**Kick-off: autonomous excavation rover for the robotics course**

The robotics course needs a small rover that drives to a heap of dry granules, scoops, carries and tips them under its own control. Students will build, wire and repair it in our teaching workshop, which has ordinary machines and no production tooling. We expect ten a year.

**Work**
- Carry 1 kg a scoop. The granules weigh about 1.5 kg per litre.
- Tip over a tray rim 75 mm high.
- Take 45 N at the bucket's lip, pushing back or down, while digging.
- Drive at 0.3 m/s or more on a flat indoor floor, and run for an hour at 150 W.
- See the heap while driving up to it.

**Fit**
- Store in a bay 700 x 700 mm and 400 mm high, with service leads unplugged.
- Weigh no more than 13 kg, so that one person can lift it.
- Everything needed to run must ride on the rover.

**Equipment we already own**
- Depth camera: a bar 279 x 56 x 38 mm, 12 V. Its foot hangs 41 mm below the bar on an 18 mm neck.
- Box computer: 198 x 84 x 28 mm, 19 V.
- Six-cell lithium pack: 22.2 V, 8 Ah. Lab rules keep it in a fire bag 178 x 72 x 83 mm.

**Use in class**
- Students must be able to see the electronics while the rover works.
- The pack is changed between sessions without tools.
- A bystander must be able to stop all motion while the computer keeps running.
- The digging gear must come off with hand tools, because other courses will use the base alone.

**Cost**
Aim for 1,500 euros a rover in parts and outside work, not counting the equipment above.

Processes and suppliers are open.

# The design

**What 45 N at the lip does to everything else**

One kilogram of granules at 1.5 kg per litre is 0.67 litre, so the bucket can be small. The digging force sizes the machine. 45 N at the lip has to pass through the bucket, its joints, the frame and the tyres.

I start with the wheels. Four driven wheels would grip better, but they need two more gearmotors and scrub when turning. At 1,500 euros I take two driven wheels and a rear caster. On 78 mm tyres, 45 N asks 45 x 0.039 / 2 = 0.88 N m of each wheel. A 42 mm planetary gearmotor gives 1.8 N m, and its 100 rpm makes 0.41 m/s. The two units lie end to end across the frame with 47 mm between them. The rover is then 493 mm wide over the wheel screws.

The wheel sits well outboard, and I don't want its weight on a gearbox shaft. Each wheel gets its own axle in two 6802 bearings, 23.5 mm apart. With the rover about to tip forward, each wheel carries about (110 + 45) / 2 = 78 N. That acts 43.7 mm outside the outer bearing, which sees 78 x 67.2 / 23.5 = 223 N. Its static rating is about 1,250 N. The motor shaft slips into the axle's D-bore and gives torque only.

**A frame that lets the loader leave**

Other courses want the bare base, so the frame is 1 inch slotted aluminium, 356 mm square outside. A welded frame would be stiffer but would need new holes for each project. Four M5 screws in two short posts hold the loader's side plates. Its motor leads part at inline plugs, and its driver's supply wires at screw terminals.

The lift tries to roll the front rail about its own axis. One M6 screw at each end would hold that by friction alone, so two 3 mm dowels, 27.7 mm apart, stand beside each screw. If one end took the full 15 N m peak, each dowel would see 15 / 0.0277 = 540 N. The dowels are pressed into the corner blocks and slip into 3.1 mm holes in the rails, which forgives some scatter in drilling.

**Lifting and tipping**

A parallelogram linkage would keep the bucket level with one motor, but it could not tip. I use one motor for lift and one for tilt, and software keeps the load level.

The lift axis stands 123 mm above the floor with 90 mm arms. The lip reaches 72 mm beyond the tilt axis, so digging asks 45 x 0.162 = 7.3 N m, plus about 0.6 for the loader's own weight and 1 for a full scoop, 8.9 in all. The 50 mm gearmotor is rated at 10 N m. Arms of 140 mm would ask 9.5 N m before any weight, and use up the rating. With the arms 60 degrees below level, a level bucket rides 123 - 78 - 40 = 5 mm above the floor, and about 5 degrees of forward tilt puts the lip down. Raised 25 degrees, the tilt axis is at 161 mm and the swinging lip never drops below 89 mm, so it clears the tray.

The lift gearmotor is 170 mm long and fills the axis between the arms, so no cross shaft fits there. A second lift motor would buy stiffness with the dearest kind of part. I drive the left arm only and let the right arm idle. The bucket's centre is 121 mm from the left arm, which is then twisted or bent sideways by 45 x 0.121 = 5.4 N m. In 6 mm aluminium that is about 32 MPa of shear, or 45 MPa of bending, beside the tip's bore. At the lip's far corner, 45 x 0.223 = 10 N m nearly doubles both, still far below 6061-T6's yield of about 275 MPa. The price is some sag at the bucket's far end. The right pivot carries little, so its plate is 6 mm fibreboard, while the lift mount is aluminium. Both plates stand on the front rail and hook over its edge, which lines up the pivots.

The bucket hangs on a hollow 15 mm axle in a long bronze bush. A steel hub reaches through the axle to the 25 mm tilt gearmotor, whose own bearings carry no bucket weight. A snap ring keeps the bucket on the axle, so side loads go into the left arm both ways. At the lip, 45 x 0.072 = 3.2 N m. The unit is rated at 2.5 and peaks at 4, so a full-force dig must be short.

The lift's lower end and the tilt's forward end stop on steel pins. The incremental encoders find zero there at a crawl, by the rise in motor current.

**Deck, bridge and wiring**

Students must see the electronics, so the deck is 6 mm clear acrylic with the boards, display and computer hung beneath it. Aluminium would be tougher but would hide them. Standoffs 90 mm long leave 62 mm between the computer and the frame's top level for hands and leads.

The pack sits on top at the rear, held by hook-and-loop tape, and slides out backwards. The bag and the camera's foot set the bridge height: 83 mm of bag, 35 mm of foot below the shelf and 10 mm of air make 128. The camera's top comes to 358 mm.

From there the deck and the equipment under it block the view of the floor nearer than about 360 mm ahead of the front rail. Set level, the Kinect camera's 43-degree view meets the floor only from about 560 mm, so alone it would leave the last approach blind. A small USB camera is therefore stuck to the deck's front edge and plugged into the hub. Its lens is 205 mm above the floor and looks 34 degrees down. The line that just clears the lift gearmotor falls at 47 degrees and meets the floor 205 / tan 47 = 191 mm from the lens, about 45 mm beyond the lowered lip. The view is 45 degrees high, so its upper edge meets the floor about 1 m away, well inside the Kinect's view.

A 20 A fuse guards the pack, and a 5 A fuse the logic supply. One toggle switch cuts everything; another cuts all four motors. Each motor has a current-limiting bridge. The loader has its own driver, so the base does not depend on it.

**Making ten a year**

Ten a year pays for no mould. Most plates and sheets are laser-cut, then drilled where holes need accuracy or are too small for the beam. Shafts, hubs and bushes are turned. The bucket, rims and display frame are printed in PETG, so a worn lip means a reprint. Gearmotors, bearings, tyres and caster are bought.

The frame goes together first, with its slot nuts inside, then the posts, caster, wheel drives and loader. The snap ring goes on before the tilt hub closes the bucket's joint. The deck is fitted out on the bench and goes on with four screws. Taking a wheel hub off bares the drive motor's screws.

**Check against the brief**

- **1 kg a scoop:** to be tested. Struck level, the bucket holds 0.5 litre at best. Heaped to the edges of its cheeks it holds about 0.7, if it is carried rolled back about 20 degrees and the granules stand at a slope of 25.
- **75 mm rim:** met, at 89 mm.
- **45 N digging:** the lift meets it, at 8.9 of its rated 10 N m. The tilt misses it except in short digs, at 3.2 against 2.5: its maker must say how long it bears that, or a stronger unit must replace it. Grip and tipping are to be tested. With the loader stretched out level, a downward 45 N acts 258 mm ahead of the axle, so the weight must centre about 108 mm behind it. That isn't shown: the centre of mass has to be worked out, and ballast added at the rear if it lies too far forward.
- **0.3 m/s:** met by calculation, at 0.41.
- **One hour at 150 W:** narrowly missed. 22.2 x 8 / 150 = 1.2 hours to a flat pack leaves little reserve. Drawn to the usual 80 percent it gives only 0.95, so a larger pack or a lower load has to be agreed with the course.
- **Seeing the heap:** met by calculation, with the loader lowered. The front camera takes over before the Kinect loses the floor at 560 mm, and keeps it in view to about 45 mm from the lip. A raised bucket gets in its way, so the rover must drive up to the heap with the loader down.
- **Storage bay:** met. It is 604 mm long with the loader stretched out, 607 mm wide with the loose driver described next, and 358 mm high.
- **13 kg:** I estimate about 11; to be weighed.
- **Everything aboard:** missed. The loader's driver lies on the floor at the left and is towed by its leads. That suits probing it on the bench, but it needs a place on the rover before free driving. It must hang under the deck like the base's driver. With an angled USB plug it takes 89 x 57 mm, which is clear at the right front once the two antennas there are moved. Their new places, and a way for the loader's leads clear of the swinging arms, have to be worked out.
- **Fire bag:** missed as drawn. The pack lies in it, but the end flap stands open and must close round the leads.
- **Visible electronics, tool-free pack change, removable loader:** met, by the clear deck and open sides, by hook-and-loop tape and hand plugs, and by four M5 screws, plugs and terminals.
- **Stop:** met electrically, but by a toggle on the deck, which is harder to hit than a large button. A latching red mushroom button must replace it, with a relay that can break the motors' current. Unlatching the button must not start them again. The relay's circuit, and places for it and the button, have to be worked out. There are no brakes. Gear friction must hold a raised load, which is to be tested. If the load sinks, the lift motor needs a brake that closes without power, which costs length and money. Only 20 mm is free behind the motor, so the right arm and its post may have to move outward.
- **1,500 euros:** not costed. The single lift motor, two driven wheels, fibreboard plate and printed parts serve it, but it must be priced part by part.

Other weak spots remain. The loader's bushes have no seals against dust, the boards are open underneath, and the acrylic bridge is only 6 mm thick against a sideways knock. They need seals, a clear cover and gussets in turn.

None of the changes called for above is in the model that follows. They hold up its release, and so do the open sums and tests, above all that with a raised load.

design.py (build123d, millimetres) builds the pieces and their assembly, and ends with product, the parts list, where each made piece names the folder of its shop programs. Its other words: bodies: what moves as one, the first standing still; joins: how the copies of a body hold; joints: a tree, each at 0 in the pose drawn; stops: copies that meet at the end of a range; couples: gears, screws, belts and cables; rolls: how it runs on the floor; cables: drawn only; order: each copy with the way it comes from, and how far; show: about six seconds of the product at work; along: threaded on before the wire is fixed; digs: goes into the ground; carries: the load of its use; yearly: how many are made in a year; spec: the ratings, loads, sizes and flows of such a product; drives: what moves each axis; tools: tool points with their payload; unit: two parts of one bought reducer or screw. Part 1 of 3:

FILE: design.py
"""Autonomous excavation rover: a two-wheel base with a clear deck, a depth camera and a two-joint front loader."""
from math import acos, asin, atan2, cos, degrees, hypot, radians, sin

from build123d import *


# ---------------------------------------------------------------- sizes
# x to the right, y to the rear, z up; the origin is on the floor under the middle of the front rail.
X, Y, Z = Vector(1, 0, 0), Vector(0, 1, 0), Vector(0, 0, 1)
CLEAR = {2.5: 2.9, 3: 3.4, 4: 4.5, 5: 5.5, 6: 6.6}  # clearance holes, ISO 273 medium
PITCH = {2.5: 0.45, 3: 0.5, 4: 0.7, 5: 0.8, 6: 1.0}
LEAD_IN, SEAT_LEAD = 0.5, 0.3
SHAFT_PLAY, PILOT_PLAY, D_PLAY = 0.02, 0.03, 0.02  # shafts and pilots lie this much under their size, a D-bore this much over
D_DEPTH, CHIP_ROOM = 12, 12  # of the broached D-bores

# Frame of 1 x 1 inch T-slot section (series 10)
SECTION, SECTION_R, CORE_D = 25.4, 1.5, 5
SLOT_W, SLOT_LIP, SLOT_ROOM, SLOT_DEPTH, SLOT_WEB = 6.5, 2.2, 14.3, 8.2, 1.55
FLUTES, FLUTE_W, FLUTE_DEPTH = (6, 9), 0.8, 0.25
RAIL_L, RAIL_TOP, RAIL_THREAD = 304.8, 90, 15  # a square frame
HALF = SECTION / 2
RAIL_Z, SPAN = RAIL_TOP - HALF, RAIL_L + SECTION
CORNER_BORE, CORNER_WALL = 11, 3.4
DOWEL_D, DOWEL_L, DOWEL_AT, DOWEL_HOLE = 3, 12, 9.8, 7  # two dowels keep each rail's end from turning on its screw
DOWEL_PLAY = 0.1  # they are pressed into the block and slip into the rail
DOWELS = [(DOWEL_AT, DOWEL_AT), (-DOWEL_AT, -DOWEL_AT)]
POST_L, POST_X = 76.2, (-80.5, 102.5)
JOIN_T, JOIN_L = 5, 3 * SECTION
JOIN_HOLES = [(0, 0), (SECTION, 0), (2 * SECTION, 0), (0, SECTION), (0, 2 * SECTION)]
STANDOFF_AF, STANDOFF_L, STANDOFF_THREAD, STANDOFF_DRILL = 12.7, 90, 15, 18
NUT_L, NUT_W, NUT_T, NUT_NECK, NUT_BALL, NUT_BALL_AT = 15, 11, 2.4, 1.8, 3, 5  # slot nuts with a spring ball

# Wheel drives
AXLE_Y, TYRE_D, TYRE_W, TREAD, TREAD_BLOCKS = 46, 78, 26, 1.5, 28
AXLE_Z = TYRE_D / 2
PLATE_T, PLATE_W, PLATE_UP, PLATE_R, PLATE_CORNER, PLATE_SCREWS = 12.7, 84, 50, 26, 8, 25
PLATE_X = SPAN / 2 + HALF
DRIVE_D, DRIVE_L, DRIVE_PCD, DRIVE_PILOT, DRIVE_PILOT_L = 42, 46, 35, 25, 2  # 42 mm gearmotor face
DRIVE_SHAFT, DRIVE_SHAFT_L, DRIVE_FLAT, DRIVE_FLAT_L = 8, 20, 7, 12
DRIVE_CAN_D, DRIVE_CAN_L, DRIVE_CAP_L, DRIVE_RATIO = 45, 66, 16, 61
DRIVE_CBORE, DRIVE_CBORE_L, PLATE_BORE = 8, 4.5, 22
# Each wheel's axle runs in two sealed bearings 6802-2RS, 23.5 apart; the gearmotor slips into its inner end and gives torque only
BEARING_BORE, BEARING_D, BEARING_W, BEARING_AT, BEARING_PLAY = 15, 24, 5, 5.5, 0.1
HOUSING_L, HOUSING_LIP, HOUSING_PILOT_L = 32, 20, 2.5
AXLE_FROM, AXLE_TO, AXLE_D, AXLE_FLAT, AXLE_FLAT_L = 8.5, 64.5, 12, 11, 10  # from the gearbox's face
JOURNAL_D, SHOULDER_D, HUB_CLEAR = BEARING_BORE + 0.01, 17.5, 1.5
DRIVE_AT, NOSE_AT = BEARING_AT - HOUSING_L, BEARING_AT + BEARING_W - PLATE_T
BOSS_D, FLANGE_D, FLANGE_AT, FLANGE_T, SPIGOT_D, SPIGOT_L = 46, 66, 18, 8, 19.9, 3
GRUB_AT, GRUB_RELIEF, GRUB_THREAD_R = 7, 5, 14
RIM_D, RIM_LIP_D, RIM_LIP_T, RIM_BORE, WHEEL_PCD, WHEEL_SCREWS = 64, 67, 2, 20.2, 54, 6

# Rear caster
CASTER_T, CASTER_PLATE, CASTER_SCREWS, CASTER_HOLES = 5, (90, 46), 35, 30
CASTER_TOP, CASTER_TOP_T, CASTER_D, CASTER_W, CASTER_TRAIL = 42, 2, 40, 16, 18
CASTER_H = RAIL_TOP - SECTION - CASTER_T

# Lift
LIFT_Y, LIFT_Z, ARM_L, ARM_DROP, ARM_T = -50, 123, 90, 45, 6
LIFT_RANGE, TILT_RANGE = (-15, 70), (-20, 130)  # the arms from 60 degrees below level to 25 above, the bucket forward
MOUNT_T, MOUNT_R, MOUNT_SCREWS = 6, 29, 15
MOUNT_TOE = 7  # both plates stand on the front rail and hook over its edge, which puts the two pivots in line
LIFT_X, IDLE_X = POST_X[0] - HALF, POST_X[1] + HALF
LIFT_D, LIFT_PCD, LIFT_PILOT, LIFT_PILOT_L = 50, 40, 28, 3  # face of the gearmotor
LIFT_FLANGE_L, LIFT_RING_L, LIFT_ADAPTER_L, LIFT_CAN_L, LIFT_CAP_L = 9, 66, 8, 67, 20
LIFT_CAN_D, LIFT_SLEEVE_D, LIFT_SLEEVE, LIFT_VENT_AT, LIFT_TIE_AT = 46, 48, (103, 141), 132, 143
LIFT_SHAFT, LIFT_SHAFT_L, LIFT_RATIO = 12, 32, 264
KEY, KEY_L, KEY_AT, KEY_SEAT, KEYWAY_TO = 4, 16, 21, 2.5, 7.8  # DIN 6885 key for a 12 shaft
HUB_GAP, HUB_D, HUB_L, HUB_FLANGE_D, HUB_FLANGE_T, HUB_PCD = 4, 38, 15, 60, 7.5, 47
HUB_SPIGOT_D, HUB_SPIGOT_L, HUB_SLIT, HUB_CUT, CLAMP_AT, CLAMP_SEAT, CLAMP_SPOT = 21.9, 7, 2.5, 2, 12.5, 8, 10
HUB_X = LIFT_X - MOUNT_T - HUB_GAP
LEFT_ARM_X, RIGHT_ARM_X = HUB_X - HUB_L - HUB_FLANGE_T, 98.5  # inner faces
LEFT_ARM_R, RIGHT_ARM_R, ARM_TIP_R, PRINT_PLAY = 29, 22, 17, 0.3
CLIP_AT, CLIP_BASE, CLIP_GAP = 45, 1.5, (9, 3)  # holds the tilt motor's wires on the left arm

# Lowered, the arms rest on a pin in the mount: it sets the digging height, takes the push and is the lift's zero
LIFT_STOP_D, LIFT_STOP_L, LIFT_STOP_R, LIFT_STOP_AT, LIFT_STOP_SINK = 8, 22, 30, -135, 8
HUB_STOP_AT = LIFT_STOP_AT + degrees(asin(LIFT_STOP_D / LIFT_STOP_R)) + ARM_DROP - LIFT_RANGE[0]
LIFT_STOP_SEAT = LIFT_STOP_D - 0.02  # a press fit
LIFT_SPACER_D = 15  # the hub stops on a ring against the gearbox's bearing

# Idle pivots
PIN_D, PIN_PLAY, LIFT_PIN_L, TILT_PIN_L, PIN_HEAD_D, PIN_HEAD_L = 6, 0.04, 34, 50, 8, 2
PIVOT_D, PIVOT_L, PIVOT_PCD, PIVOT_NOSE_D, PIVOT_NOSE_L = 22, 8, 16, 10, 2.5
PIVOT_PILOT, PIVOT_SPACER_L = 9, 4
BUSH_D, BUSH_SEAT, BUSH_FLANGE_D, BUSH_FLANGE_T = 9, 9.2, 18, 3
COLLAR_D, COLLAR_L, END_PLAY = 14, 6, 0.2

# Tilt and bucket
TILT_D, TILT_BOX_L, TILT_CAN_D, TILT_CAN_L, TILT_CAP_L, TILT_RATIO = 25, 25, 24.4, 31, 15, 369
TILT_PCD, TILT_BOSS, TILT_BOSS_L = 20, 14, 2  # 25 mm planetary gearmotor face, four M2.5
TILT_SHAFT, TILT_SHAFT_L, TILT_FLAT, TILT_FLAT_L = 6, 16, 5.5, 12
BUCKET_X, BUCKET_W, BUCKET_WALL, BUCKET_ROLL = -109, 203, 6, 12
BUCKET_BACK, BUCKET_TOP, BUCKET_BROW = 41, 30, 38
BUCKET_FLOOR, BUCKET_LIP, BUCKET_HEEL, LIP_BEVEL, LIP_LAND = 40, 60, 8, 14, 1
# The bucket hangs on a hollow axle on the left arm, in a long bush; the hub's stem brings the motor's torque through the axle
TILT_AXLE_D, TILT_AXLE_BORE, TILT_AXLE_FLANGE, TILT_AXLE_T, TILT_AXLE_PILOT_L = 15, 11, 30, 3, 3
TILT_BUSH_D, TILT_BUSH_SEAT, TILT_BUSH_FLANGE, TILT_BUSH_T = 20.5, 20.75, 22, 3.5
TILT_BUSH_PROUD = 0.5  # the bush stops on the hub's turned flange, clear of the printed cheek, and so stands in line with the stem
PAD_R, PAD_L, PAD_TOE = 18.5, 24, 12  # the left cheek is this thick round the bush
TILT_HUB_D, TILT_HUB_L, TILT_HUB_T, TILT_HUB_PCD, TILT_HUB_PILOT_L = 10.4, 42, 4, 29, 2
TILT_AXLE_L = BUCKET_X + PAD_L - TILT_HUB_PILOT_L - END_PLAY - LEFT_ARM_X
# A snap ring SW 15 in a recess of the bush keeps the bucket on the axle, so the left arm takes side loads both ways
SNAP_D, SNAP_T, SNAP_GAP, SNAP_GROOVE_D, SNAP_GROOVE_W, SNAP_LAND, SNAP_ROOM_D = 17.9, 1.2, 3, 14.4, 1.3, 1.4, 18.3
SNAP_GROOVE_AT = TILT_AXLE_L - SNAP_LAND - SNAP_GROOVE_W
SNAP_ROOM_L = TILT_HUB_PILOT_L + SNAP_LAND + SNAP_T + 2 * END_PLAY
# Fully tipped, a pin in the left cheek meets the arm's lower edge: the tilt's zero
TILT_STOP_D, TILT_STOP_L, TILT_STOP_R, TILT_STOP_SINK, TILT_STOP_SEAT = 6, 40, 32, 19, 6.1
TILT_STOP_AT = TILT_RANGE[1] - ARM_DROP - BUCKET_ROLL - degrees(acos((LEFT_ARM_R - ARM_TIP_R) / ARM_L) + acos((ARM_TIP_R + TILT_STOP_D / 2) / TILT_STOP_R))

# Deck and bridge
SHEET = 6
DECK_LOW = RAIL_TOP + STANDOFF_L
DECK_TOP = DECK_LOW + SHEET
DECK_FRONT, DECK_REAR, DECK_FRONT_HALF, DECK_REAR_HALF, DECK_FRONT_R, DECK_REAR_R = -8, 352, 239, 178, 68, 15
WINDOW_AT, WINDOW, EYE_AT, EYE_D = (-40, 275), (30, 50), (214, 44), 12
UPRIGHT_X, UPRIGHT_H, UPRIGHT_FOOT, UPRIGHT_HEAD = 177, 128, (229, 309), (293, 349)
FOOT_SCREWS, HEAD_SCREWS, EDGE_THREAD, EDGE_DRILL = (245, 293), (317, 335), 12, 14
SHELF_W, SHELF_Y, SHELF_R, NECK_SLOT = 406, (290, 352), 12, 20
SHELF_LOW = DECK_TOP + UPRIGHT_H
CAMERA_W, CAMERA_BACK_W, CAMERA_DEPTH, CAMERA_H, CAMERA_FRONT = 279, 212, 56, 38, 294
CAMERA_CHEEK, CAMERA_SEAM = 8, 4.5
CAMERA_NECK, CAMERA_SCREWS, LENS_X, LENS_D, LENS_UP = 30, (64, 7), (-62, -12.5, 12.5), 19, 20
FRONT_CAMERA, FRONT_CAMERA_AT, FRONT_CAMERA_UP, FRONT_CAMERA_DOWN = (30, 20, 12), (0, -1), 24, 34  # watches the floor that the depth camera misses

# Display
PANEL, PANEL_AT = (226, 128, 5), (24.5, 70)
BEZEL, BEZEL_LEDGE, BEZEL_RETURN, BEZEL_END = (253, 158, 12), 4, 62, 54
BEZEL_SCREWS = [(-119.5, -70), (119.5, -70), (-119.5, -2), (119.5, -2), (-119.5, 68)]
FOAM_L, FOAM_T, FOAM_ROOM, FOAM_Y = 110, 1.5, 1, -5  # strips under the panel, squeezed by a third
INSERT_D, INSERT_L, INSERT_HOLE = 4, 4, 8  # heat-set inserts M3

# Boards, hung under the deck with their parts downward
PCB, SPACER_L, STACK_L = 1.6, 3, 12
BOARD_Z = DECK_LOW - SPACER_L
UNO, UNO_AT, UNO_HOLES = (68.6, 53.3), (-130.4, 55), [(15.3, 50.7), (66.1, 7.6), (66.1, 35.5)]  # Arduino Uno outline and holes
UNO_HEADERS = [(23.88, 50.8, 8), (45.72, 50.8, 8), (33.02, 2.54, 6), (50.8, 2.54, 6)]  # first pin and number of pins
UNO_FOURTH = (14, 2.5)  # no shield screw here; under the loose board it takes the fourth foot
PIN_STEP, SHIELD_RIM, BOARD_HOLE = 2.54, 2, 3.2
TERMINAL_AT, TERMINAL_STEP, ENCODER_AT = (57, 12), 5, [(16, 12), (16, 30)]  # first pins of the screw terminals and encoder sockets, clear of the Uno's jacks
BUCK_IN, BUCK_OUT = (-29, -1), (29, 1)  # first pins
VIDEO, VIDEO_AT, VIDEO_HOLES = (65.5, 90.5), (-152, 158), [(29, -41), (29, 41), (-29, 41)]
VGA_AT, VGA_PEGS = (29, -14), 25
BUCK, BUCK_AT, BUCK_HOLES = (68, 26), (-161.5, 37), [(30, -9), (-30, 9)]
LOOSE_AT, LOOSE_TURN = (-325, 76), -104  # the loader's driver, on the floor

# Other units on and under the deck
COMPUTER, COMPUTER_AT, COMPUTER_SCREWS = (198, 84, 28), (62, 192), (45, 38)
USB_HUB, USB_HUB_AT, USB_PORTS, USB_STEP, STUCK_TURN = (110, 45, 23), (91, 205), 7, 12.3, -5
BAG, BAG_AT, BAG_R, BAG_WALL, BINDING_W = (178, 72, 83), (80, 284), 12, 1.5, 10
BAG_SEAM, STITCH = 15, 4
BATTERY = (160, 52, 62)
METER, METER_CUT, METER_AT = (48, 29), (45.5, 26.5), (-144.5, 231)
BUS, BUS_AT, BUS_HOLES, BAR_X, BAR_STEP = (42, 70, 10), (-130, 285), 26, 15, 12
SWITCH_AT, SWITCH_BUSH, SWITCH_THROW = [(-70, 182), (-70, 240)], 12, 10
XT90, XT90_AT, XT90_PINS, XT90_REACH = (22, 11), (-80, 302), 11, (-16, 12, 26)  # underside, joint and top, from the top of the deck
XT90_FLANGE, XT90_SCREWS, TAB_T, BUS_FLOOR = (42, 15), 34, 2, 4.5
FUSE_AT = [(-162, 264), (-100, 214)]  # main fuse and logic fuse
REGULATOR, REGULATOR_AT, REGULATOR_SCREWS = (74, 58, 22), (70, 318), [(-28, 18), (28, 18)]
ANTENNA_AT, PATCH, PATCH_AT, PATCH_HOLES = (189, 105), (68, 28), (187, 61), (-28, 6)
UNO_JACK_H, UNO_USB, PLUG_L, LUG_L, LUG_UP = 11, (-6.2, 38, 7.6), 32, 20, 3
USB_A, USB_B, ANGLED_END = (12.5, 5.1), (8, 7.2), (0, 17, 8)  # shells of the plugs; where the lead leaves the angled one
HDMI, BARREL_D = (13.9, 4.5), 5.5  # HDMI type A; supply plug 5.5 x 2.1
LUG_TURNS = (270, 180, 180, 140, 100), (0, 0, 0, 40, 80)  # minus bar and plus bar, from the front; the plus bar's first screw is spare

# Plugs and splices that hang in the leads: (length, width, height, wire), middle, direction
SPLICE = (40, 11)
SPLICES = [((-183, -37, 120), (-4, -5, -4)), ((-204, -20, 105), (-2, -3, -6))]
LIFT_PLUG = (28, 16, 9, 4.5), (-177, -30, 87), (11, 2, 7)
TILT_PLUG = (26, 17, 5, 1.2), (-202, -36, 54), (13, 2, 3)
ENCODER_PLUG = (38, 15, 9, 1.2), (-12, 10, 115), (12, -4, -1)
VIDEO_PLUG = (46, 18, 11, 5.5), (-238, 160, 150), (8, 3, 4)
SPLITTER = (30, 22, 13, 4.5), (-232, 186, 107), (-1, -3, -1)
BALANCE_PLUG = (8, 20, 6, 1.2), (-40, 213, DECK_TOP + 3), (0, -1, 0)
WHEEL_PLUGS = [(LIFT_PLUG[0], (-92, 78, 86), (1, 0, 0)), (LIFT_PLUG[0], (-30, 100, 86), (1, 0, 0))]  # they part the deck from the wheel motors
SLEEVE = (16, 11), (-60, 296, 229), (-8, 2, -1)  # on the battery's leads

UP = (Align.CENTER, Align.CENTER, Align.MIN)
DOWN = (Align.CENTER, Align.CENTER, Align.MAX)
CUT = Mode.SUBTRACT


# ---------------------------------------------------------------- sketches that several pieces use
def outline(points, plane=Plane.XY):
    with BuildSketch(plane) as sketch:
        with BuildLine():
            Polyline(*points, close=True)
        make_face()
    return sketch.sketch


def half_section(*points):
    """(diameter, z) points, to revolve about Z."""
    return outline([(d / 2, z) for d, z in points], Plane.XZ)


def rounded(w, h, r, z=0, at=(0, 0)):
    with BuildSketch(Plane.XY.offset(z)) as sketch:
        with Locations(at):
            RectangleRounded(w, h, r)
    return sketch.sketch


def hexagon(across_flats, z=0):
    with BuildSketch(Plane.XY.offset(z)) as sketch:
        RegularPolygon(across_flats / 2, 6, major_radius=False)
    return sketch.sketch


def polar(pcd, count, start=0):
    return [(pcd / 2 * cos(a := radians(start + 360 * k / count)), pcd / 2 * sin(a)) for k in range(count)]


def slotted_section():
    """The T-slot section without its core hole."""
    lip, floor = HALF - SLOT_LIP, HALF - SLOT_DEPTH
    side = [(SLOT_W / 2, HALF), (SLOT_W / 2, lip), (SLOT_ROOM / 2, lip), (SLOT_ROOM / 2, SLOT_ROOM / 2 + SLOT_WEB), (floor - SLOT_WEB, floor)]
    cuts = [outline(side + [(-u, v) for u, v in reversed(side)])]
    cuts += [outline([(u + FLUTE_W / 2, HALF), (u, HALF - FLUTE_DEPTH), (u - FLUTE_W / 2, HALF)]) for f in FLUTES for u in (f, -f)]
    with BuildSketch() as sketch:
        RectangleRounded(SECTION, SECTION, SECTION_R)
        with PolarLocations(0, 4):
            add(cuts, mode=CUT)
    return sketch.sketch


def arm_outline(root_r):
    lean = (root_r - ARM_TIP_R) / ARM_L
    rise = (1 - lean**2) ** 0.5
    with BuildSketch() as sketch:
        with BuildLine():
            root = ThreePointArc((root_r * lean, root_r * rise), (-root_r, 0), (root_r * lean, -root_r * rise))
            tip = ThreePointArc((ARM_L + ARM_TIP_R * lean, -ARM_TIP_R * rise), (ARM_L + ARM_TIP_R, 0), (ARM_L + ARM_TIP_R * lean, ARM_TIP_R * rise))
            Line(root @ 1, tip @ 0)
            Line(tip @ 1, root @ 0)
        make_face()
    return sketch.sketch


def mount_outline():
    """Round about the lift axis, square at the back of the post, with a foot on the rail."""
    back, edge, foot = LIFT_Y - HALF, LIFT_Y + HALF, RAIL_TOP - LIFT_Z
    with BuildSketch() as sketch:
        add(outline([(0, MOUNT_R), (back, MOUNT_R), (back, foot), (edge, foot), (edge, foot - MOUNT_TOE), (edge + MOUNT_TOE, foot - MOUNT_TOE), (edge + MOUNT_TOE, -MOUNT_R), (0, -MOUNT_R)]))
        fillet(sketch.vertices().group_by(Axis.X)[0] + sketch.vertices().group_by(Axis.Y)[0], 2)
        Circle(MOUNT_R)
        with Locations((LIFT_Y, MOUNT_SCREWS), (LIFT_Y, -MOUNT_SCREWS)):
            Circle(CLEAR[5] / 2, mode=CUT)
    return sketch.sketch


def d_section(shaft, flat):
    """The bore for a flatted shaft; the flat looks along x."""
    with BuildSketch() as sketch:
        Circle((shaft + D_PLAY) / 2)
        with Locations((flat - (shaft - D_PLAY) / 2, 0)):
            Rectangle(shaft, shaft, align=(Align.MIN, Align.CENTER), mode=CUT)
    return sketch.sketch


def d_bore(shaft, flat):
    """Enters at z = 0 and goes down, with a lead-in, and a drilled room for the broach's chips."""
    with BuildPart() as bore:
        extrude(d_section(shaft, flat), -D_DEPTH)
        add(blind_hole(2 * flat - shaft, D_DEPTH + CHIP_ROOM))
        revolve(half_section((0, 0), (shaft + 2 * SEAT_LEAD, 0), (0, -shaft / 2 - SEAT_LEAD)), Axis.Z)
    return bore.part


def blind_hole(d, depth):
    """Enters at z = 0, goes down and ends in the drill's point."""
    with BuildPart() as hole:
        revolve(half_section((0, 0), (d, 0), (d, -depth), (0, -depth - 0.3 * d)), Axis.Z)
    return hole.part


def tapped_hole(d, thread, drill):
    """A blind tapped hole that enters at z = 0 and goes down."""
    core = d - PITCH[d]
    with BuildPart() as hole:
        revolve(half_section((0, 0), (d, 0), (d, -thread), (core, -thread), (core, -drill), (0, -drill - 0.3 * core)), Axis.Z)
    return hole.part


def at(origin, z_dir=Z, x_dir=None):
    return Plane(origin=origin, x_dir=x_dir, z_dir=z_dir).location


def heading(angle):
    return Vector(cos(radians(angle)), sin(radians(angle)), 0)


def on(place, holes, z, way=Z):
    return [place * at((x, y, z), way, X) for x, y in holes]


# ---------------------------------------------------------------- frame
RAIL_DOWELS = [seat for way in (Z, -Z) for seat in on(at(way * RAIL_L / 2, way, Y), DOWELS, 0)]
BLOCK_DOWELS = [seat for way in (X, Y) for seat in on(at(way * HALF, way, Z.cross(way)), DOWELS, 0)]


def make_rail():
    with BuildPart() as rail:
        extrude(slotted_section(), RAIL_L / 2, both=True)
        Hole(CORE_D / 2)
        with Locations(at(Z * RAIL_L / 2), at(-Z * RAIL_L / 2, -Z)):
            Cylinder(3, RAIL_THREAD, align=DOWN, mode=CUT)  # M6 for the corner screws
        with Locations(*RAIL_DOWELS):
            add(blind_hole(DOWEL_D + DOWEL_PLAY, DOWEL_HOLE), mode=CUT)
    return rail.part


def make_post():
    with BuildPart() as post:
        extrude(slotted_section(), POST_L)
        Hole(CORE_D / 2)
    return post.part


def make_corner_block():
    """Takes two rails and a standoff, each on a screw that goes in through the opposite face."""
    with BuildPart() as block:
        Box(SECTION, SECTION, SECTION)
        with Locations(*[at(-way * HALF, -way) for way in (X, Y, Z)]):
            Cylinder(CORNER_BORE / 2, SECTION - CORNER_WALL, align=DOWN, mode=CUT)
            Cylinder(CLEAR[6] / 2, SECTION, align=DOWN, mode=CUT)
        with Locations(*BLOCK_DOWELS):
            add(blind_hole(DOWEL_D, DOWEL_HOLE), mode=CUT)
    return block.part


def make_joining_plate():
    far = JOIN_L - HALF
    with BuildPart() as plate:
        with BuildSketch() as sketch:
            add(outline([(-HALF, -HALF), (far, -HALF), (far, HALF), (HALF, far), (-HALF, far)]))
            fillet(sketch.vertices(), 2)
            with Locations(*JOIN_HOLES):
                Circle(CLEAR[5] / 2, mode=CUT)
        extrude(amount=JOIN_T)
    return plate.part


def make_standoff():
    with BuildPart() as standoff:
        extrude(hexagon(STANDOFF_AF), STANDOFF_L)
        with Locations(at(Z * STANDOFF_L), at((0, 0, 0), -Z)):
            add(tapped_hole(6, STANDOFF_THREAD, STANDOFF_DRILL), mode=CUT)
    return standoff.part


def make_caster_plate():
    with BuildPart() as plate:
        extrude(rounded(*CASTER_PLATE, 5), CASTER_T)
        with GridLocations(2 * CASTER_SCREWS, 0, 2, 1):
            Hole(CLEAR[5] / 2)
        with GridLocations(CASTER_HOLES, CASTER_HOLES, 2, 2):
            Hole(2)
    return plate.part


# ---------------------------------------------------------------- wheels
def drive_plate_outline():
    with BuildSketch() as sketch:
        with BuildLine():
            knee = RAIL_Z - HALF - AXLE_Z
            toe = heading(degrees(atan2(knee, PLATE_W / 2) - acos(PLATE_R / hypot(knee, PLATE_W / 2)))) * PLATE_R
            Polyline(toe, (PLATE_W / 2, knee), (PLATE_W / 2, PLATE_UP), (-PLATE_W / 2, PLATE_UP), (-PLATE_W / 2, knee), (-toe.X, toe.Y))
            ThreePointArc((-toe.X, toe.Y), (0, -PLATE_R), toe)
        make_face()
        fillet(sketch.vertices().filter_by_position(Axis.Y, 0, PLATE_UP), PLATE_CORNER)
    return sketch.sketch


PLATE_HOLES = [(side * PLATE_SCREWS, RAIL_Z - AXLE_Z) for side in (-1, 1)]


def make_drive_plate():
    """z = 0 lies on the rail. The outer wheel bearing and the bearing housing go in from that side."""
    with BuildPart() as plate:
        extrude(drive_plate_outline(), PLATE_T)
        for d, depth in ((DRIVE_D, BEARING_AT), (BEARING_D, BEARING_AT + BEARING_W), (PLATE_BORE, PLATE_T)):
            Cylinder(d / 2, depth, align=UP, mode=CUT)
        for d, z in ((DRIVE_D, 0), (BEARING_D, BEARING_AT)):
            revolve(half_section((0, z), (d + 2 * SEAT_LEAD, z), (d, z + SEAT_LEAD), (0, z + SEAT_LEAD)), Axis.Z, mode=CUT)
        with Locations(*[(x, y, PLATE_T) for x, y in polar(DRIVE_PCD, 4, 45)]):
            CounterBoreHole(CLEAR[4] / 2, DRIVE_CBORE / 2, DRIVE_CBORE_L)
        with Locations(*PLATE_HOLES):
            Hole(CLEAR[5] / 2)
    return plate.part


HOUSING_D, HOUSING_FLOOR = DRIVE_D - PILOT_PLAY, AXLE_FROM - BEARING_PLAY
HOUSING_OUTSIDE = [(HOUSING_D - 1, HOUSING_L), (HOUSING_D, HOUSING_L - LEAD_IN), (HOUSING_D, 0)]
HOUSING_SEAT = [(BEARING_D + 2 * SEAT_LEAD, HOUSING_L), (BEARING_D, HOUSING_L - SEAT_LEAD), (BEARING_D, HOUSING_FLOOR), (HOUSING_LIP, HOUSING_FLOOR)]
HOUSING_PILOT = [(DRIVE_PILOT + 2 * SEAT_LEAD, 0), (DRIVE_PILOT, SEAT_LEAD), (DRIVE_PILOT, HOUSING_PILOT_L), (HOUSING_LIP, HOUSING_PILOT_L)]


def make_bearing_housing():
    """Holds the inner wheel bearing, between the gearbox's face, z = 0, and the drive plate."""
    with BuildPart() as housing:
        revolve(half_section(*HOUSING_OUTSIDE, *HOUSING_PILOT, *reversed(HOUSING_SEAT)), Axis.Z)
        with Locations(*polar(DRIVE_PCD, 4, 45)):
            Hole(CLEAR[4] / 2)
    return housing.part


AXLE_SEAT, AXLE_STEP, AXLE_GRUB = AXLE_D - SHAFT_PLAY, HOUSING_L + BEARING_W - END_PLAY, PLATE_T + GRUB_AT - DRIVE_AT
AXLE_INBOARD = [(JOURNAL_D - 1, AXLE_FROM), (JOURNAL_D, AXLE_FROM + LEAD_IN), (JOURNAL_D, AXLE_FROM + BEARING_W), (SHOULDER_D, AXLE_FROM + BEARING_W)]
AXLE_OUTBOARD = [(AXLE_SEAT - 1, AXLE_TO), (AXLE_SEAT, AXLE_TO - LEAD_IN), (AXLE_SEAT, AXLE_STEP), (JOURNAL_D - 1, AXLE_STEP), (JOURNAL_D, AXLE_STEP - LEAD_IN), (JOURNAL_D, HOUSING_L), (SHOULDER_D, HOUSING_L)]


def make_wheel_axle():
    """z = 0 is the gearbox's face; the flats for the motor's shaft and the hub's set screw look along x."""
    with BuildPart() as axle:
        revolve(half_section((0, AXLE_FROM), *AXLE_INBOARD, *reversed(AXLE_OUTBOARD), (0, AXLE_TO)), Axis.Z)
        with Locations(at(Z * AXLE_FROM, -Z, X)):
            add(d_bore(DRIVE_SHAFT, DRIVE_FLAT), mode=CUT)
        with Locations((AXLE_FLAT - AXLE_D / 2, 0, AXLE_GRUB)):
            Box(AXLE_D, AXLE_D, AXLE_FLAT_L, align=(Align.MIN, Align.CENTER, Align.CENTER), mode=CUT)
    return axle.part


FLANGE_END = FLANGE_AT + FLANGE_T
WHEEL_HUB_INBOARD = [(SHOULDER_D - 2 * SEAT_LEAD, NOSE_AT), (SHOULDER_D, NOSE_AT + SEAT_LEAD), (SHOULDER_D, HUB_CLEAR), (BOSS_D - 2, HUB_CLEAR),
                     (BOSS_D, HUB_CLEAR + 1), (BOSS_D, FLANGE_AT), (FLANGE_D - 1, FLANGE_AT), (FLANGE_D, FLANGE_AT + LEAD_IN)]
WHEEL_HUB_OUTBOARD = [(SPIGOT_D - 1, FLANGE_END + SPIGOT_L), (SPIGOT_D, FLANGE_END + SPIGOT_L - LEAD_IN), (SPIGOT_D, FLANGE_END), (FLANGE_D - 1, FLANGE_END), (FLANGE_D, FLANGE_END - LEAD_IN)]


def make_wheel_hub():
    """z = 0 is the outer face of the drive plate; the nose stops on the outer bearing, and the axle's flat looks along x."""
    with BuildPart() as hub:
        revolve(half_section((AXLE_D, NOSE_AT + LEAD_IN), (AXLE_D + 1, NOSE_AT), *WHEEL_HUB_INBOARD, *reversed(WHEEL_HUB_OUTBOARD), (AXLE_D, FLANGE_END + SPIGOT_L)), Axis.Z)
        with Locations(*polar(WHEEL_PCD, WHEEL_SCREWS, 15)):
            Hole(2)
        with Locations(at(Z * GRUB_AT, X), at(Z * GRUB_AT, Y)):
            Cylinder(2, BOSS_D, align=UP, mode=CUT)
            with Locations(Z * GRUB_THREAD_R):
                Cylinder(GRUB_RELIEF / 2, BOSS_D, align=UP, mode=CUT)
    return hub.part


def make_wheel_rim():
    face = TYRE_W + RIM_LIP_T
    with BuildPart() as rim:
        revolve(half_section((RIM_BORE + 1, 0), (RIM_D - 1, 0), (RIM_D, LEAD_IN), (RIM_D, TYRE_W), (RIM_LIP_D, TYRE_W), (RIM_LIP_D, face - LEAD_IN), (RIM_LIP_D - 1, face),
                             (RIM_BORE, face), (RIM_BORE, LEAD_IN)), Axis.Z)
        with Locations(*polar(WHEEL_PCD, WHEEL_SCREWS, 15)):
            Hole(CLEAR[4] / 2)
    return rim.part


def make_tyre():
    """Five staggered rows of six-sided blocks; the outer rows fall away over the shoulder."""
    base, row = TYRE_D - 2 * TREAD, 5
    with BuildPart() as tyre:
        revolve(half_section((RIM_D + 0.1, 0), (base - 5, 0), (base - 1, 3), (base, 7), (base, TYRE_W - 7), (base - 1, TYRE_W - 3), (base - 5, TYRE_W), (RIM_D + 0.1, TYRE_W)), Axis.Z)
        blocks = [at(heading(a := (k + n % 2 / 2) * 360 / TREAD_BLOCKS) * (TYRE_D / 2 - (1.1 if abs(n) == 2 else 0)) + Z * (TYRE_W / 2 + n * row * (0.96 if abs(n) == 2 else 1)),
                     heading(a) + Z * (0.14 * n if abs(n) == 2 else 0), heading(a + 90)) for n in range(-2, 3) for k in range(TREAD_BLOCKS)]
        with BuildSketch(*blocks):
            RegularPolygon(2.8, 6, rotation=30)
        extrude(amount=-3)
    return tyre.part


# ---------------------------------------------------------------- loader
MOUNT_STOP = heading(LIFT_STOP_AT) * LIFT_STOP_R


def make_lift_mount():
    with BuildPart() as mount:
        extrude(mount_outline(), MOUNT_T)
        Hole(LIFT_PILOT / 2)
        with Locations(*polar(LIFT_PCD, 4, 45)):
            Hole(CLEAR[5] / 2)
        with Locations(MOUNT_STOP):
            Hole(LIFT_STOP_SEAT / 2)
    return mount.part


def make_idle_plate():
    with BuildPart() as plate:
        extrude(mount_outline(), MOUNT_T)
        Hole(BUSH_SEAT / 2)
    return plate.part


HUB_FACE = HUB_L + HUB_FLANGE_T
HUB_END = HUB_FACE + HUB_SPIGOT_L
CLAMP_Z = (HUB_L - HUB_CUT) / 2
HUB_STOP = at(heading(HUB_STOP_AT) * HUB_D / 2 + Z * CLAMP_Z, heading(HUB_STOP_AT))
LIFT_HUB_BOSS = [(HUB_D - 1, 0), (HUB_D, LEAD_IN), (HUB_D, HUB_L), (HUB_FLANGE_D - 1, HUB_L), (HUB_FLANGE_D, HUB_L + LEAD_IN)]
LIFT_HUB_SPIGOT = [(HUB_SPIGOT_D - 1, HUB_END), (HUB_SPIGOT_D, HUB_END - LEAD_IN), (HUB_SPIGOT_D, HUB_FACE), (HUB_FLANGE_D - 1, HUB_FACE), (HUB_FLANGE_D, HUB_FACE - LEAD_IN)]


def make_lift_hub():
    """Keyed clamp hub. x points along the arm; the jaw is cut free of the flange on the other side."""
    with BuildPart() as hub:
        revolve(half_section((LIFT_SHAFT, LEAD_IN), (LIFT_SHAFT + 1, 0), *LIFT_HUB_BOSS, *reversed(LIFT_HUB_SPIGOT), (LIFT_SHAFT, HUB_END)), Axis.Z)
        Box(KEYWAY_TO, KEY, HUB_END, align=(Align.MIN, Align.CENTER, Align.MIN), mode=CUT)
        Box(HUB_D, HUB_SLIT, HUB_L - HUB_CUT, align=(Align.MAX, Align.CENTER, Align.MIN), mode=CUT)
        with Locations(Z * HUB_L):
            Box(HUB_D, 2 * HUB_D, HUB_CUT, align=(Align.MAX, Align.CENTER, Align.MAX), mode=CUT)
        with Locations(at((-CLAMP_AT, 0, CLAMP_Z), Y)):
            Cylinder(2.5, HUB_D, align=DOWN, mode=CUT)
            Cylinder(CLEAR[5] / 2, HUB_D, align=UP, mode=CUT)
            with Locations(Z * CLAMP_SEAT):
                Cylinder(CLAMP_SPOT / 2, HUB_D, align=UP, mode=CUT)
        with Locations(*polar(HUB_PCD, 4)):
            Hole(2)
        with Locations(HUB_STOP):
            add(blind_hole(LIFT_STOP_SEAT, LIFT_STOP_SINK + LEAD_IN), mode=CUT)
    return hub.part


ARM_BORE = HUB_SPIGOT_D + 0.1


def make_left_arm():
    """It carries the whole bucket, and is twisted by it. The bore at its tip centres both the gearbox and the axle."""
    with BuildPart() as arm:
        extrude(arm_outline(LEFT_ARM_R), ARM_T)
        Hole(ARM_BORE / 2)
        with Locations(*polar(HUB_PCD, 4)):
            Hole(CLEAR[4] / 2)
        with Locations((ARM_L, 0)):
            Hole(TILT_BOSS / 2)
            with Locations(*polar(TILT_PCD, 4, 45)):
                Hole(CLEAR[2.5] / 2)
    return arm.part


def make_right_arm():
    """An idle link: the bucket takes it along."""
    with BuildPart() as arm:
        extrude(arm_outline(RIGHT_ARM_R), ARM_T)
        Hole(PIVOT_PILOT / 2)
        with Locations(*polar(PIVOT_PCD, 4)):
            Hole(CLEAR[3] / 2)
        with Locations((ARM_L, 0)):
            Hole(BUSH_SEAT / 2)
    return arm.part


PAD_Z, BUCKET_STOP = BUCKET_W - PAD_L, heading(TILT_STOP_AT) * TILT_STOP_R


def make_bucket():
    """The tilt axis is z, from the right cheek to the left; x points to the lip, y up."""
    back, low, inner = -BUCKET_BACK, -BUCKET_FLOOR, BUCKET_WALL
    with BuildPart() as bucket:
        extrude(outline([(back, BUCKET_TOP), (back, low + BUCKET_HEEL), (back + BUCKET_HEEL, low), (BUCKET_LIP, low), (BUCKET_LIP, low + inner), (back + BUCKET_BROW, BUCKET_TOP)]), BUCKET_W, dir=Z)
        with BuildSketch(Plane.XY.offset(inner)) as room:
            add(outline([(back + inner, BUCKET_TOP), (back + inner, low + inner), (BUCKET_LIP - LIP_BEVEL, low + inner), (BUCKET_LIP, low + LIP_LAND), (BUCKET_LIP, BUCKET_TOP)]))
            fillet(room.vertices().sort_by_distance((back, low, 0))[0], 2 * BUCKET_HEEL)
        extrude(amount=BUCKET_W - 2 * inner, dir=Z, mode=CUT)
        with BuildSketch(Plane.XY.offset(PAD_Z)):
            add(outline([(-PAD_R, 0), (back, back + PAD_R), (back, low + BUCKET_HEEL), (back + BUCKET_HEEL, low), (PAD_R + PAD_TOE, low), (PAD_R, 0)]))
            Circle(PAD_R)
        extrude(amount=PAD_L - inner, dir=Z)
        Cylinder((PIVOT_PILOT + PRINT_PLAY) / 2, inner, align=UP, mode=CUT)
        with Locations(*polar(PIVOT_PCD, 4)):
            Cylinder(CLEAR[3] / 2, inner, align=UP, mode=CUT)
        with Locations(Z * PAD_Z):
            Cylinder(TILT_BUSH_SEAT / 2, PAD_L, align=UP, mode=CUT)
            with Locations(*polar(TILT_HUB_PCD, 4, 45)):
                Cylinder(INSERT_D / 2, INSERT_HOLE, align=UP, mode=CUT)
        with Locations(BUCKET_STOP + Z * BUCKET_W):
            add(blind_hole(TILT_STOP_SEAT, TILT_STOP_SINK), mode=CUT)
    return bucket.part


TILT_JOURNAL, TILT_PILOT = TILT_AXLE_D - PIN_PLAY, TILT_BOSS - PILOT_PLAY
TILT_AXLE_PROFILE = [(TILT_JOURNAL - 1, TILT_AXLE_L), (TILT_JOURNAL, TILT_AXLE_L - LEAD_IN), (TILT_JOURNAL, TILT_AXLE_T), (TILT_AXLE_FLANGE - 1, TILT_AXLE_T),
                     (TILT_AXLE_FLANGE, TILT_AXLE_T - LEAD_IN), (TILT_AXLE_FLANGE, 0)]
TILT_AXLE_BACK = [(TILT_PILOT - 2 * SEAT_LEAD, -TILT_AXLE_PILOT_L), (TILT_PILOT, SEAT_LEAD - TILT_AXLE_PILOT_L), (TILT_PILOT, 0)]


def make_tilt_axle():
    """z = 0 lies on the left arm's inner face; the gearbox's four screws hold it."""
    with BuildPart() as axle:
        revolve(half_section((TILT_AXLE_BORE, -TILT_AXLE_PILOT_L), (TILT_AXLE_BORE, TILT_AXLE_L - SEAT_LEAD), (TILT_AXLE_BORE + 2 * SEAT_LEAD, TILT_AXLE_L),
                             *TILT_AXLE_PROFILE, *reversed(TILT_AXLE_BACK)), Axis.Z)
        with Locations(Z * SNAP_GROOVE_AT):
            add(ring(SNAP_GROOVE_D, SNAP_D, SNAP_GROOVE_W), mode=CUT)
        with Locations(*polar(TILT_PCD, 4, 45)):
            Hole(CLEAR[2.5] / 2)
    return axle.part


TILT_BUSH_L = PAD_L + TILT_BUSH_PROUD
TILT_BUSH_PROFILE = [(TILT_BUSH_D - 2 * SEAT_LEAD, TILT_BUSH_L), (TILT_BUSH_D, TILT_BUSH_L - SEAT_LEAD), (TILT_BUSH_D, 0), (TILT_BUSH_FLANGE, 0), (TILT_BUSH_FLANGE, -TILT_BUSH_T)]
TILT_BUSH_RECESS = [(SNAP_ROOM_D + 2 * SEAT_LEAD, TILT_BUSH_L), (SNAP_ROOM_D, TILT_BUSH_L - SEAT_LEAD), (SNAP_ROOM_D, TILT_BUSH_L - SNAP_ROOM_L), (TILT_AXLE_D, TILT_BUSH_L - SNAP_ROOM_L)]


def make_tilt_bush():
    """z = 0 is the flange's face toward the bucket's left cheek; the far end bears on the tilt hub, and its recess takes the hub's pilot and the snap ring."""
    with BuildPart() as bush:
        revolve(half_section((TILT_AXLE_D, -TILT_BUSH_T), *reversed(TILT_BUSH_RECESS), *TILT_BUSH_PROFILE), Axis.Z)
    return bush.part


TILT_HUB_PILOT = SNAP_ROOM_D - PILOT_PLAY
TILT_HUB_PROFILE = [(TILT_HUB_D - 0.6, TILT_HUB_L), (TILT_HUB_D, TILT_HUB_L - SEAT_LEAD), (TILT_HUB_D, TILT_HUB_PILOT_L), (TILT_HUB_PILOT - 0.6, TILT_HUB_PILOT_L),
                    (TILT_HUB_PILOT, TILT_HUB_PILOT_L - SEAT_LEAD), (TILT_HUB_PILOT, 0), (2 * PAD_R - 1, 0), (2 * PAD_R, -LEAD_IN), (2 * PAD_R, -TILT_HUB_T)]


def make_tilt_hub():
    """z = 0 lies on the pad inside the bucket; the stem's D-bore slips on the motor's shaft."""
    with BuildPart() as hub:
        revolve(half_section((0, -TILT_HUB_T), (0, TILT_HUB_L), *TILT_HUB_PROFILE), Axis.Z)
        with Locations(Z * TILT_HUB_L):
            add(d_bore(TILT_SHAFT, TILT_FLAT), mode=CUT)
        with Locations(*polar(TILT_HUB_PCD, 4, 45)):
            Hole(CLEAR[3] / 2)
    return hub.part


PIVOT_END = PIVOT_L + PIVOT_NOSE_L
PIVOT_HUB_PROFILE = [(PIVOT_NOSE_D - 0.6, PIVOT_END), (PIVOT_NOSE_D, PIVOT_END - 0.3), (PIVOT_NOSE_D, PIVOT_L), (PIVOT_D - 1, PIVOT_L), (PIVOT_D, PIVOT_L - LEAD_IN), (PIVOT_D, 0)]
PIVOT_HUB_BACK = [(PIVOT_PILOT - PILOT_PLAY - 0.6, -ARM_T), (PIVOT_PILOT - PILOT_PLAY, SEAT_LEAD - ARM_T), (PIVOT_PILOT - PILOT_PLAY, 0)]


def make_pivot_hub():
    with BuildPart() as hub:
        revolve(half_section((PIN_D, -ARM_T), (PIN_D, PIVOT_END - 0.3), (PIN_D + 0.6, PIVOT_END), *PIVOT_HUB_PROFILE, *reversed(PIVOT_HUB_BACK)), Axis.Z)
        with Locations(*polar(PIVOT_PCD, 4)):
            Hole(1.5)
        with Locations(at(Z * PIVOT_L / 2, heading(45))):
            Cylinder(1.5, PIVOT_D, align=UP, mode=CUT)
    return hub.part


BUSH_PROFILE = [(BUSH_D - 1, ARM_T), (BUSH_D, ARM_T - LEAD_IN), (BUSH_D, 0), (BUSH_FLANGE_D, 0), (BUSH_FLANGE_D, -BUSH_FLANGE_T)]


def make_pivot_bush():
    with BuildPart() as bush:
        revolve(half_section((PIN_D, -BUSH_FLANGE_T), (PIN_D, ARM_T - 0.3), (PIN_D + 0.6, ARM_T), *BUSH_PROFILE), Axis.Z)
    return bush.part


COLLAR_PROFILE = [(COLLAR_D - 1, COLLAR_L), (COLLAR_D, COLLAR_L - LEAD_IN), (COLLAR_D, 0)]


def make_collar():
    with BuildPart() as collar:
        revolve(half_section((PIN_D, 0), (PIN_D, COLLAR_L - 0.3), (PIN_D + 0.6, COLLAR_L), *COLLAR_PROFILE), Axis.Z)
        with Locations(at(Z * COLLAR_L / 2, X)):
            Cylinder(1.5, COLLAR_D, align=UP, mode=CUT)
    return collar.part


def pivot_pin(length):
    """The head, below z = 0, stops on the pivot hub."""
    with BuildPart() as pin:
        Cylinder((PIN_D - PIN_PLAY) / 2, length, align=UP)
        chamfer(pin.edges().group_by(Axis.Z)[-1], LEAD_IN)
        Cylinder(PIN_HEAD_D / 2, PIN_HEAD_L, align=DOWN)
    return pin.part


def make_lift_pin():
    return pivot_pin(LIFT_PIN_L)


def make_tilt_pin():
    return pivot_pin(TILT_PIN_L)


# ---------------------------------------------------------------- deck and bridge
def under_deck(x, y):
    """A board that hangs solder side up."""
    return at((x, y, BOARD_Z), -Z, -X)


def holes_of(place, holes):
    return [tuple((place * Pos(*hole)).position)[:2] for hole in holes]


CORNERS = [(-SPAN / 2, 0), (SPAN / 2, 0), (SPAN / 2, SPAN), (-SPAN / 2, SPAN)]
BEZEL_HOLES = holes_of(Pos(*PANEL_AT), BEZEL_SCREWS)
STACK_HOLES = holes_of(under_deck(*UNO_AT), UNO_HOLES)
NUT_HOLES = holes_of(under_deck(*VIDEO_AT), VIDEO_HOLES) + holes_of(under_deck(*BUCK_AT), BUCK_HOLES)
COMPUTER_HOLES = [(side * COMPUTER_SCREWS[0], row * COMPUTER_SCREWS[1]) for row in (-1, 1) for side in (-1, 1)]
UNIT_HOLES = holes_of(Pos(*COMPUTER_AT), COMPUTER_HOLES) + holes_of(Pos(*REGULATOR_AT), REGULATOR_SCREWS)
BUS_SCREWS = holes_of(Pos(*BUS_AT), [(0, -BUS_HOLES), (0, BUS_HOLES)])
TAB_HOLES = holes_of(Pos(*PATCH_AT), [(x, 0) for x in PATCH_HOLES]) + FUSE_AT
XT90_HOLES = holes_of(Pos(*XT90_AT), [(side * XT90_SCREWS / 2, 0) for side in (-1, 1)])
FOOT_HOLES = [(side * UPRIGHT_X, y) for side in (-1, 1) for y in FOOT_SCREWS]
HEAD_HOLES = [(side * UPRIGHT_X, y) for side in (-1, 1) for y in HEAD_SCREWS]
CAMERA_HOLES = [(side * CAMERA_SCREWS[0], CAMERA_FRONT + CAMERA_SCREWS[1]) for side in (-1, 1)]
SMALL_HOLES = BEZEL_HOLES + STACK_HOLES + NUT_HOLES + UNIT_HOLES + BUS_SCREWS + TAB_HOLES + XT90_HOLES + FOOT_HOLES

def deck_outline():
    with BuildSketch() as sketch:
        add(outline([(-DECK_FRONT_HALF, DECK_FRONT), (DECK_FRONT_HALF, DECK_FRONT), (DECK_REAR_HALF, DECK_REAR), (-DECK_REAR_HALF, DECK_REAR)]))
        fillet(sketch.vertices().group_by(Axis.Y)[0], DECK_FRONT_R)
        fillet(sketch.vertices().group_by(Axis.Y)[-1], DECK_REAR_R)
        with Locations(*CORNERS, ANTENNA_AT):
            Circle(CLEAR[6] / 2, mode=CUT)
        with Locations(*SWITCH_AT):
            Circle((SWITCH_BUSH + 0.4) / 2, mode=CUT)
        with Locations(EYE_AT):
            Circle(EYE_D / 2, mode=CUT)
        with Locations(WINDOW_AT):
            RectangleRounded(*WINDOW, 5, mode=CUT)
        with Locations(METER_AT):
            RectangleRounded(*METER_CUT, 1, mode=CUT)
        with Locations(XT90_AT):
            RectangleRounded(XT90[0] + 0.3, XT90[1] + 0.3, 2, mode=CUT)
    return sketch.sketch


def make_deck():
    with BuildPart() as deck:
        extrude(deck_outline(), SHEET)
        with Locations(*SMALL_HOLES):
            Hole(CLEAR[3] / 2)
    return deck.part


def make_upright():
    """Drawn flat: x runs to the rear of the rover, y up."""
    with BuildPart() as upright:
        extrude(outline([(UPRIGHT_FOOT[0], 0), (UPRIGHT_FOOT[1], 0), (UPRIGHT_HEAD[1], UPRIGHT_H), (UPRIGHT_HEAD[0], UPRIGHT_H)]), SHEET)
        with Locations(*[at((x, 0, SHEET / 2), -Y) for x in FOOT_SCREWS], *[at((x, UPRIGHT_H, SHEET / 2), Y) for x in HEAD_SCREWS]):
            add(tapped_hole(3, EDGE_THREAD, EDGE_DRILL), mode=CUT)
    return upright.part


def shelf_outline():
    front, rear = SHELF_Y
    with BuildSketch() as sketch:
        add(rounded(SHELF_W, rear - front, SHELF_R, at=(0, (front + rear) / 2)))
        with Locations((0, front)):
            SlotCenterToCenter(2 * (CAMERA_FRONT + CAMERA_NECK - front), NECK_SLOT, rotation=90, mode=CUT)
    return sketch.sketch


def make_shelf():
    with BuildPart() as shelf:
        extrude(shelf_outline(), SHEET)
        with Locations(*HEAD_HOLES, *CAMERA_HOLES):
            Hole(CLEAR[3] / 2)
    return shelf.part


def make_display_frame():
    """Holds the panel against the underside of the deck, z = 0. It is open at the rear, where the panel's lead leaves."""
    w, h, t = BEZEL
    with BuildPart() as frame:
        extrude(rounded(w, h, 5), -t)
        Box(PANEL[0] + 1, PANEL[1] + 1, PANEL[2] + FOAM_ROOM, align=DOWN, mode=CUT)
        extrude(rounded(PANEL[0] - 2 * BEZEL_LEDGE, PANEL[1] - 2 * BEZEL_LEDGE, 3), -t, mode=CUT)
        with Locations((BEZEL_RETURN - w / 2, BEZEL_END)):
            Box(w, h, t, align=(Align.MIN, Align.MIN, Align.MAX), mode=CUT)
        with Locations(*BEZEL_SCREWS):
            Cylinder(INSERT_D / 2, INSERT_HOLE, align=DOWN, mode=CUT)
    return frame.part


def shield():
    """Two H-bridges and two encoder inputs; it plugs onto an Arduino Uno and shares its origin."""
    with BuildPart() as board:
        extrude(rounded(UNO[0] + 2 * SHIELD_RIM, UNO[1] + 2 * SHIELD_RIM, 2, at=(UNO[0] / 2, UNO[1] / 2)), PCB)
        with Locations(*UNO_HOLES):
            Hole(BOARD_HOLE / 2)
    return board.part


def make_motor_shield():
    return shield()


def make_loader_shield():
    """The same board, with the lower current limits of the lift and the tilt."""
    return shield()


def make_converter_board():
    with BuildPart() as board:
        extrude(rounded(*BUCK, 2), PCB)
        with Locations(*BUCK_HOLES):
            Hole(BOARD_HOLE / 2)
    return board.part


# ---------------------------------------------------------------- bought gearmotors: the face is z = 0, the shaft points along z
ROTOR_SHAFT, AIR_GAP, END_WALL = 0.12, 0.4, 2  # the first as a share of the can's diameter


def gearbox(d, length, pilot, pilot_l, shaft, holes, thread, nose):
    """Ring housing, with the output bearing's wall, nose thick, in front."""
    with BuildPart() as box:
        revolve(half_section((shaft + 0.05, pilot_l), (pilot - 0.05, pilot_l), (pilot - 0.05, 0), (d - 1, 0), (d, -0.5), (d, 0.5 - length),
                             (d - 1, -length), (0.8 * d, -length), (0.8 * d, -nose), (shaft + 0.05, -nose)), Axis.Z)
        with Locations(*holes):
            Cylinder(thread / 2, nose - 1.5, align=DOWN, mode=CUT)
    return box.part


def gear_output(d, length, nose, shaft, shaft_l, sun):
    """Shaft and gear train; the rotor's pinion reaches in from behind."""
    s, drum, back = shaft - SHAFT_PLAY, 0.8 * d - 1, 1 - length
    with BuildPart() as output:
        revolve(half_section((0, shaft_l), (s - 1, shaft_l), (s, shaft_l - 0.5), (s, -nose - 0.1), (drum, -nose - 0.1),
                             (drum, back), (sun + 1, back), (sun + 1, back + sun + 1), (0, back + sun + 1)), Axis.Z)
    return output.part


def flatted(output, shaft, shaft_l, flat, flat_l, pilot_l):
    """The shaft's flat, and the retaining ring in front of the gearbox's bearing."""
    with BuildPart() as part:
        add(output)
        with Locations(Z * (pilot_l + 0.1)):
            Cylinder(shaft / 2 + 1.5, 0.7, align=UP)
        with Locations((flat - shaft / 2, 0, shaft_l)):
            Box(shaft, shaft, flat_l, align=(Align.MIN, Align.CENTER, Align.MAX), mode=CUT)
    return part.part


def motor_can(d, start, length):
    """Steel can with its magnets and a bearing in each end wall."""
    a, b, bore, wall = -start, -start - length, round(ROTOR_SHAFT * d) + 0.05, d - 3
    magnets = (a - 0.15 * length, a - 0.7 * length)
    with BuildPart() as can:
        revolve(half_section((bore, a), (d - 2, a), (d, a - 1), (d, b), (bore, b), (bore, b + END_WALL), (wall, b + END_WALL), (wall, magnets[1]), (0.68 * d, magnets[1]),
                             (0.68 * d, magnets[0]), (wall, magnets[0]), (wall, a - END_WALL), (bore, a - END_WALL)), Axis.Z)
    return can.part


def motor_rotor(d, start, length, sun, reach=0):
    """Pinion, armature, commutator and the encoder's magnet on one shaft."""
    a, b, s, iron = -start, -start - length, round(ROTOR_SHAFT * d), 0.68 * d - 2 * AIR_GAP
    tip = a + reach + sun + 1
    with BuildPart() as rotor:
        revolve(half_section((0, tip), (sun, tip), (sun, tip - sun), (s, tip - sun), (s, a - END_WALL - 0.1), (2 * s, a - END_WALL - 0.1), (2 * s, a - 0.15 * length), (iron, a - 0.15 * length),
                             (iron, a - 0.7 * length), (0.3 * d, a - 0.75 * length), (0.3 * d, b + END_WALL + 0.1), (s, b + END_WALL + 0.1),
                             (s, b - 5), (0.5 * d, b - 5), (0.5 * d, b - 9), (0, b - 9)), Axis.Z)
    return rotor.part


def crimps(d, z, count):
    """Places round a can, z behind the gearbox's face, where it is staked."""
    return [at(heading(a) * d / 2 - Z * z, heading(a), Z) for a in range(15, 360, 360 // count)]


def encoder_cap(d, start, length):
    """Cap with the Hall sensors' board behind the motor."""
    a, b = -start, -start - length
    with BuildPart() as cap:
        revolve(half_section((d, a), (d, b + 1), (d - 2, b), (0, b), (0, b + 1.5), (d - 3, b + 1.5), (d - 3, a - 4), (0.25 * d, a - 4), (0.25 * d, a - 2.4), (d - 3, a - 2.4), (d - 3, a)), Axis.Z)
    return cap.part


DRIVE_NOSE, DRIVE_SUN, LIFT_NOSE, LIFT_SUN, TILT_NOSE, TILT_SUN = 7.5, 9, 17, 10, 7.5, 4
LIFT_BOX_L = LIFT_FLANGE_L + LIFT_RING_L + LIFT_ADAPTER_L
RING_BORE, RING_SPIGOT, RING_HEAD, RING_SCREW_L = 0.8 * LIFT_D, 8, 6.4, 8
RING_SCREWS = [[at(heading(a) * (LIFT_D / 2 - 0.2) - Z * z, heading(a)) for a in range(0, 360, 90)] for z in (LIFT_FLANGE_L + RING_SPIGOT / 2, LIFT_FLANGE_L + LIFT_RING_L - RING_SPIGOT / 2)]
CAP_HEAD, CAP_HEAD_T = 5.5, 1.2
CAP_SCREWS = [at(way * (LIFT_SLEEVE_D / 2 - CAP_HEAD_T) - Z * (LIFT_BOX_L + LIFT_CAN_L + 5), way) for way in (Y, -Y)]


def make_drive_gearbox():
    return gearbox(DRIVE_D, DRIVE_L, DRIVE_PILOT, DRIVE_PILOT_L, DRIVE_SHAFT, polar(DRIVE_PCD, 4, 45), 4, DRIVE_NOSE)


def make_drive_output():
    return flatted(gear_output(DRIVE_D, DRIVE_L, DRIVE_NOSE, DRIVE_SHAFT, DRIVE_SHAFT_L, DRIVE_SUN), DRIVE_SHAFT, DRIVE_SHAFT_L, DRIVE_FLAT, DRIVE_FLAT_L, DRIVE_PILOT_L)


def make_drive_motor():
    return motor_can(DRIVE_CAN_D, DRIVE_L, DRIVE_CAN_L)


def make_drive_rotor():
    return motor_rotor(DRIVE_CAN_D, DRIVE_L, DRIVE_CAN_L, DRIVE_SUN)


def make_drive_encoder():
    return encoder_cap(DRIVE_CAN_D, DRIVE_L + DRIVE_CAN_L, DRIVE_CAP_L)


def make_lift_flange():
    """Output end of the gearbox, with the seat of its two ball bearings."""
    p = LIFT_PILOT - 0.05
    with BuildPart() as flange:
        revolve(half_section((21, LIFT_PILOT_L), (p - 1, LIFT_PILOT_L), (p, LIFT_PILOT_L - 0.5), (p, 0), (LIFT_D - 1, 0), (LIFT_D, -0.5), (LIFT_D, -LIFT_FLANGE_L), (RING_BORE, -LIFT_FLANGE_L),
                             (RING_BORE, -LIFT_NOSE), (21, -LIFT_NOSE)), Axis.Z)
        with Locations(*RING_SCREWS[0]):
            Cylinder(1.5, RING_SCREW_L + 2, align=DOWN, mode=CUT)
        with Locations(*polar(LIFT_PCD, 4, 45)):
            Cylinder(2.5, LIFT_FLANGE_L - 1, align=DOWN, mode=CUT)
    return flange.part


def make_lift_bearing():
    with BuildPart() as bearing:
        revolve(half_section((LIFT_SHAFT + 0.03, 0), (21, 0), (21, 5), (LIFT_SHAFT + 0.03, 5)), Axis.Z)
    return bearing.part
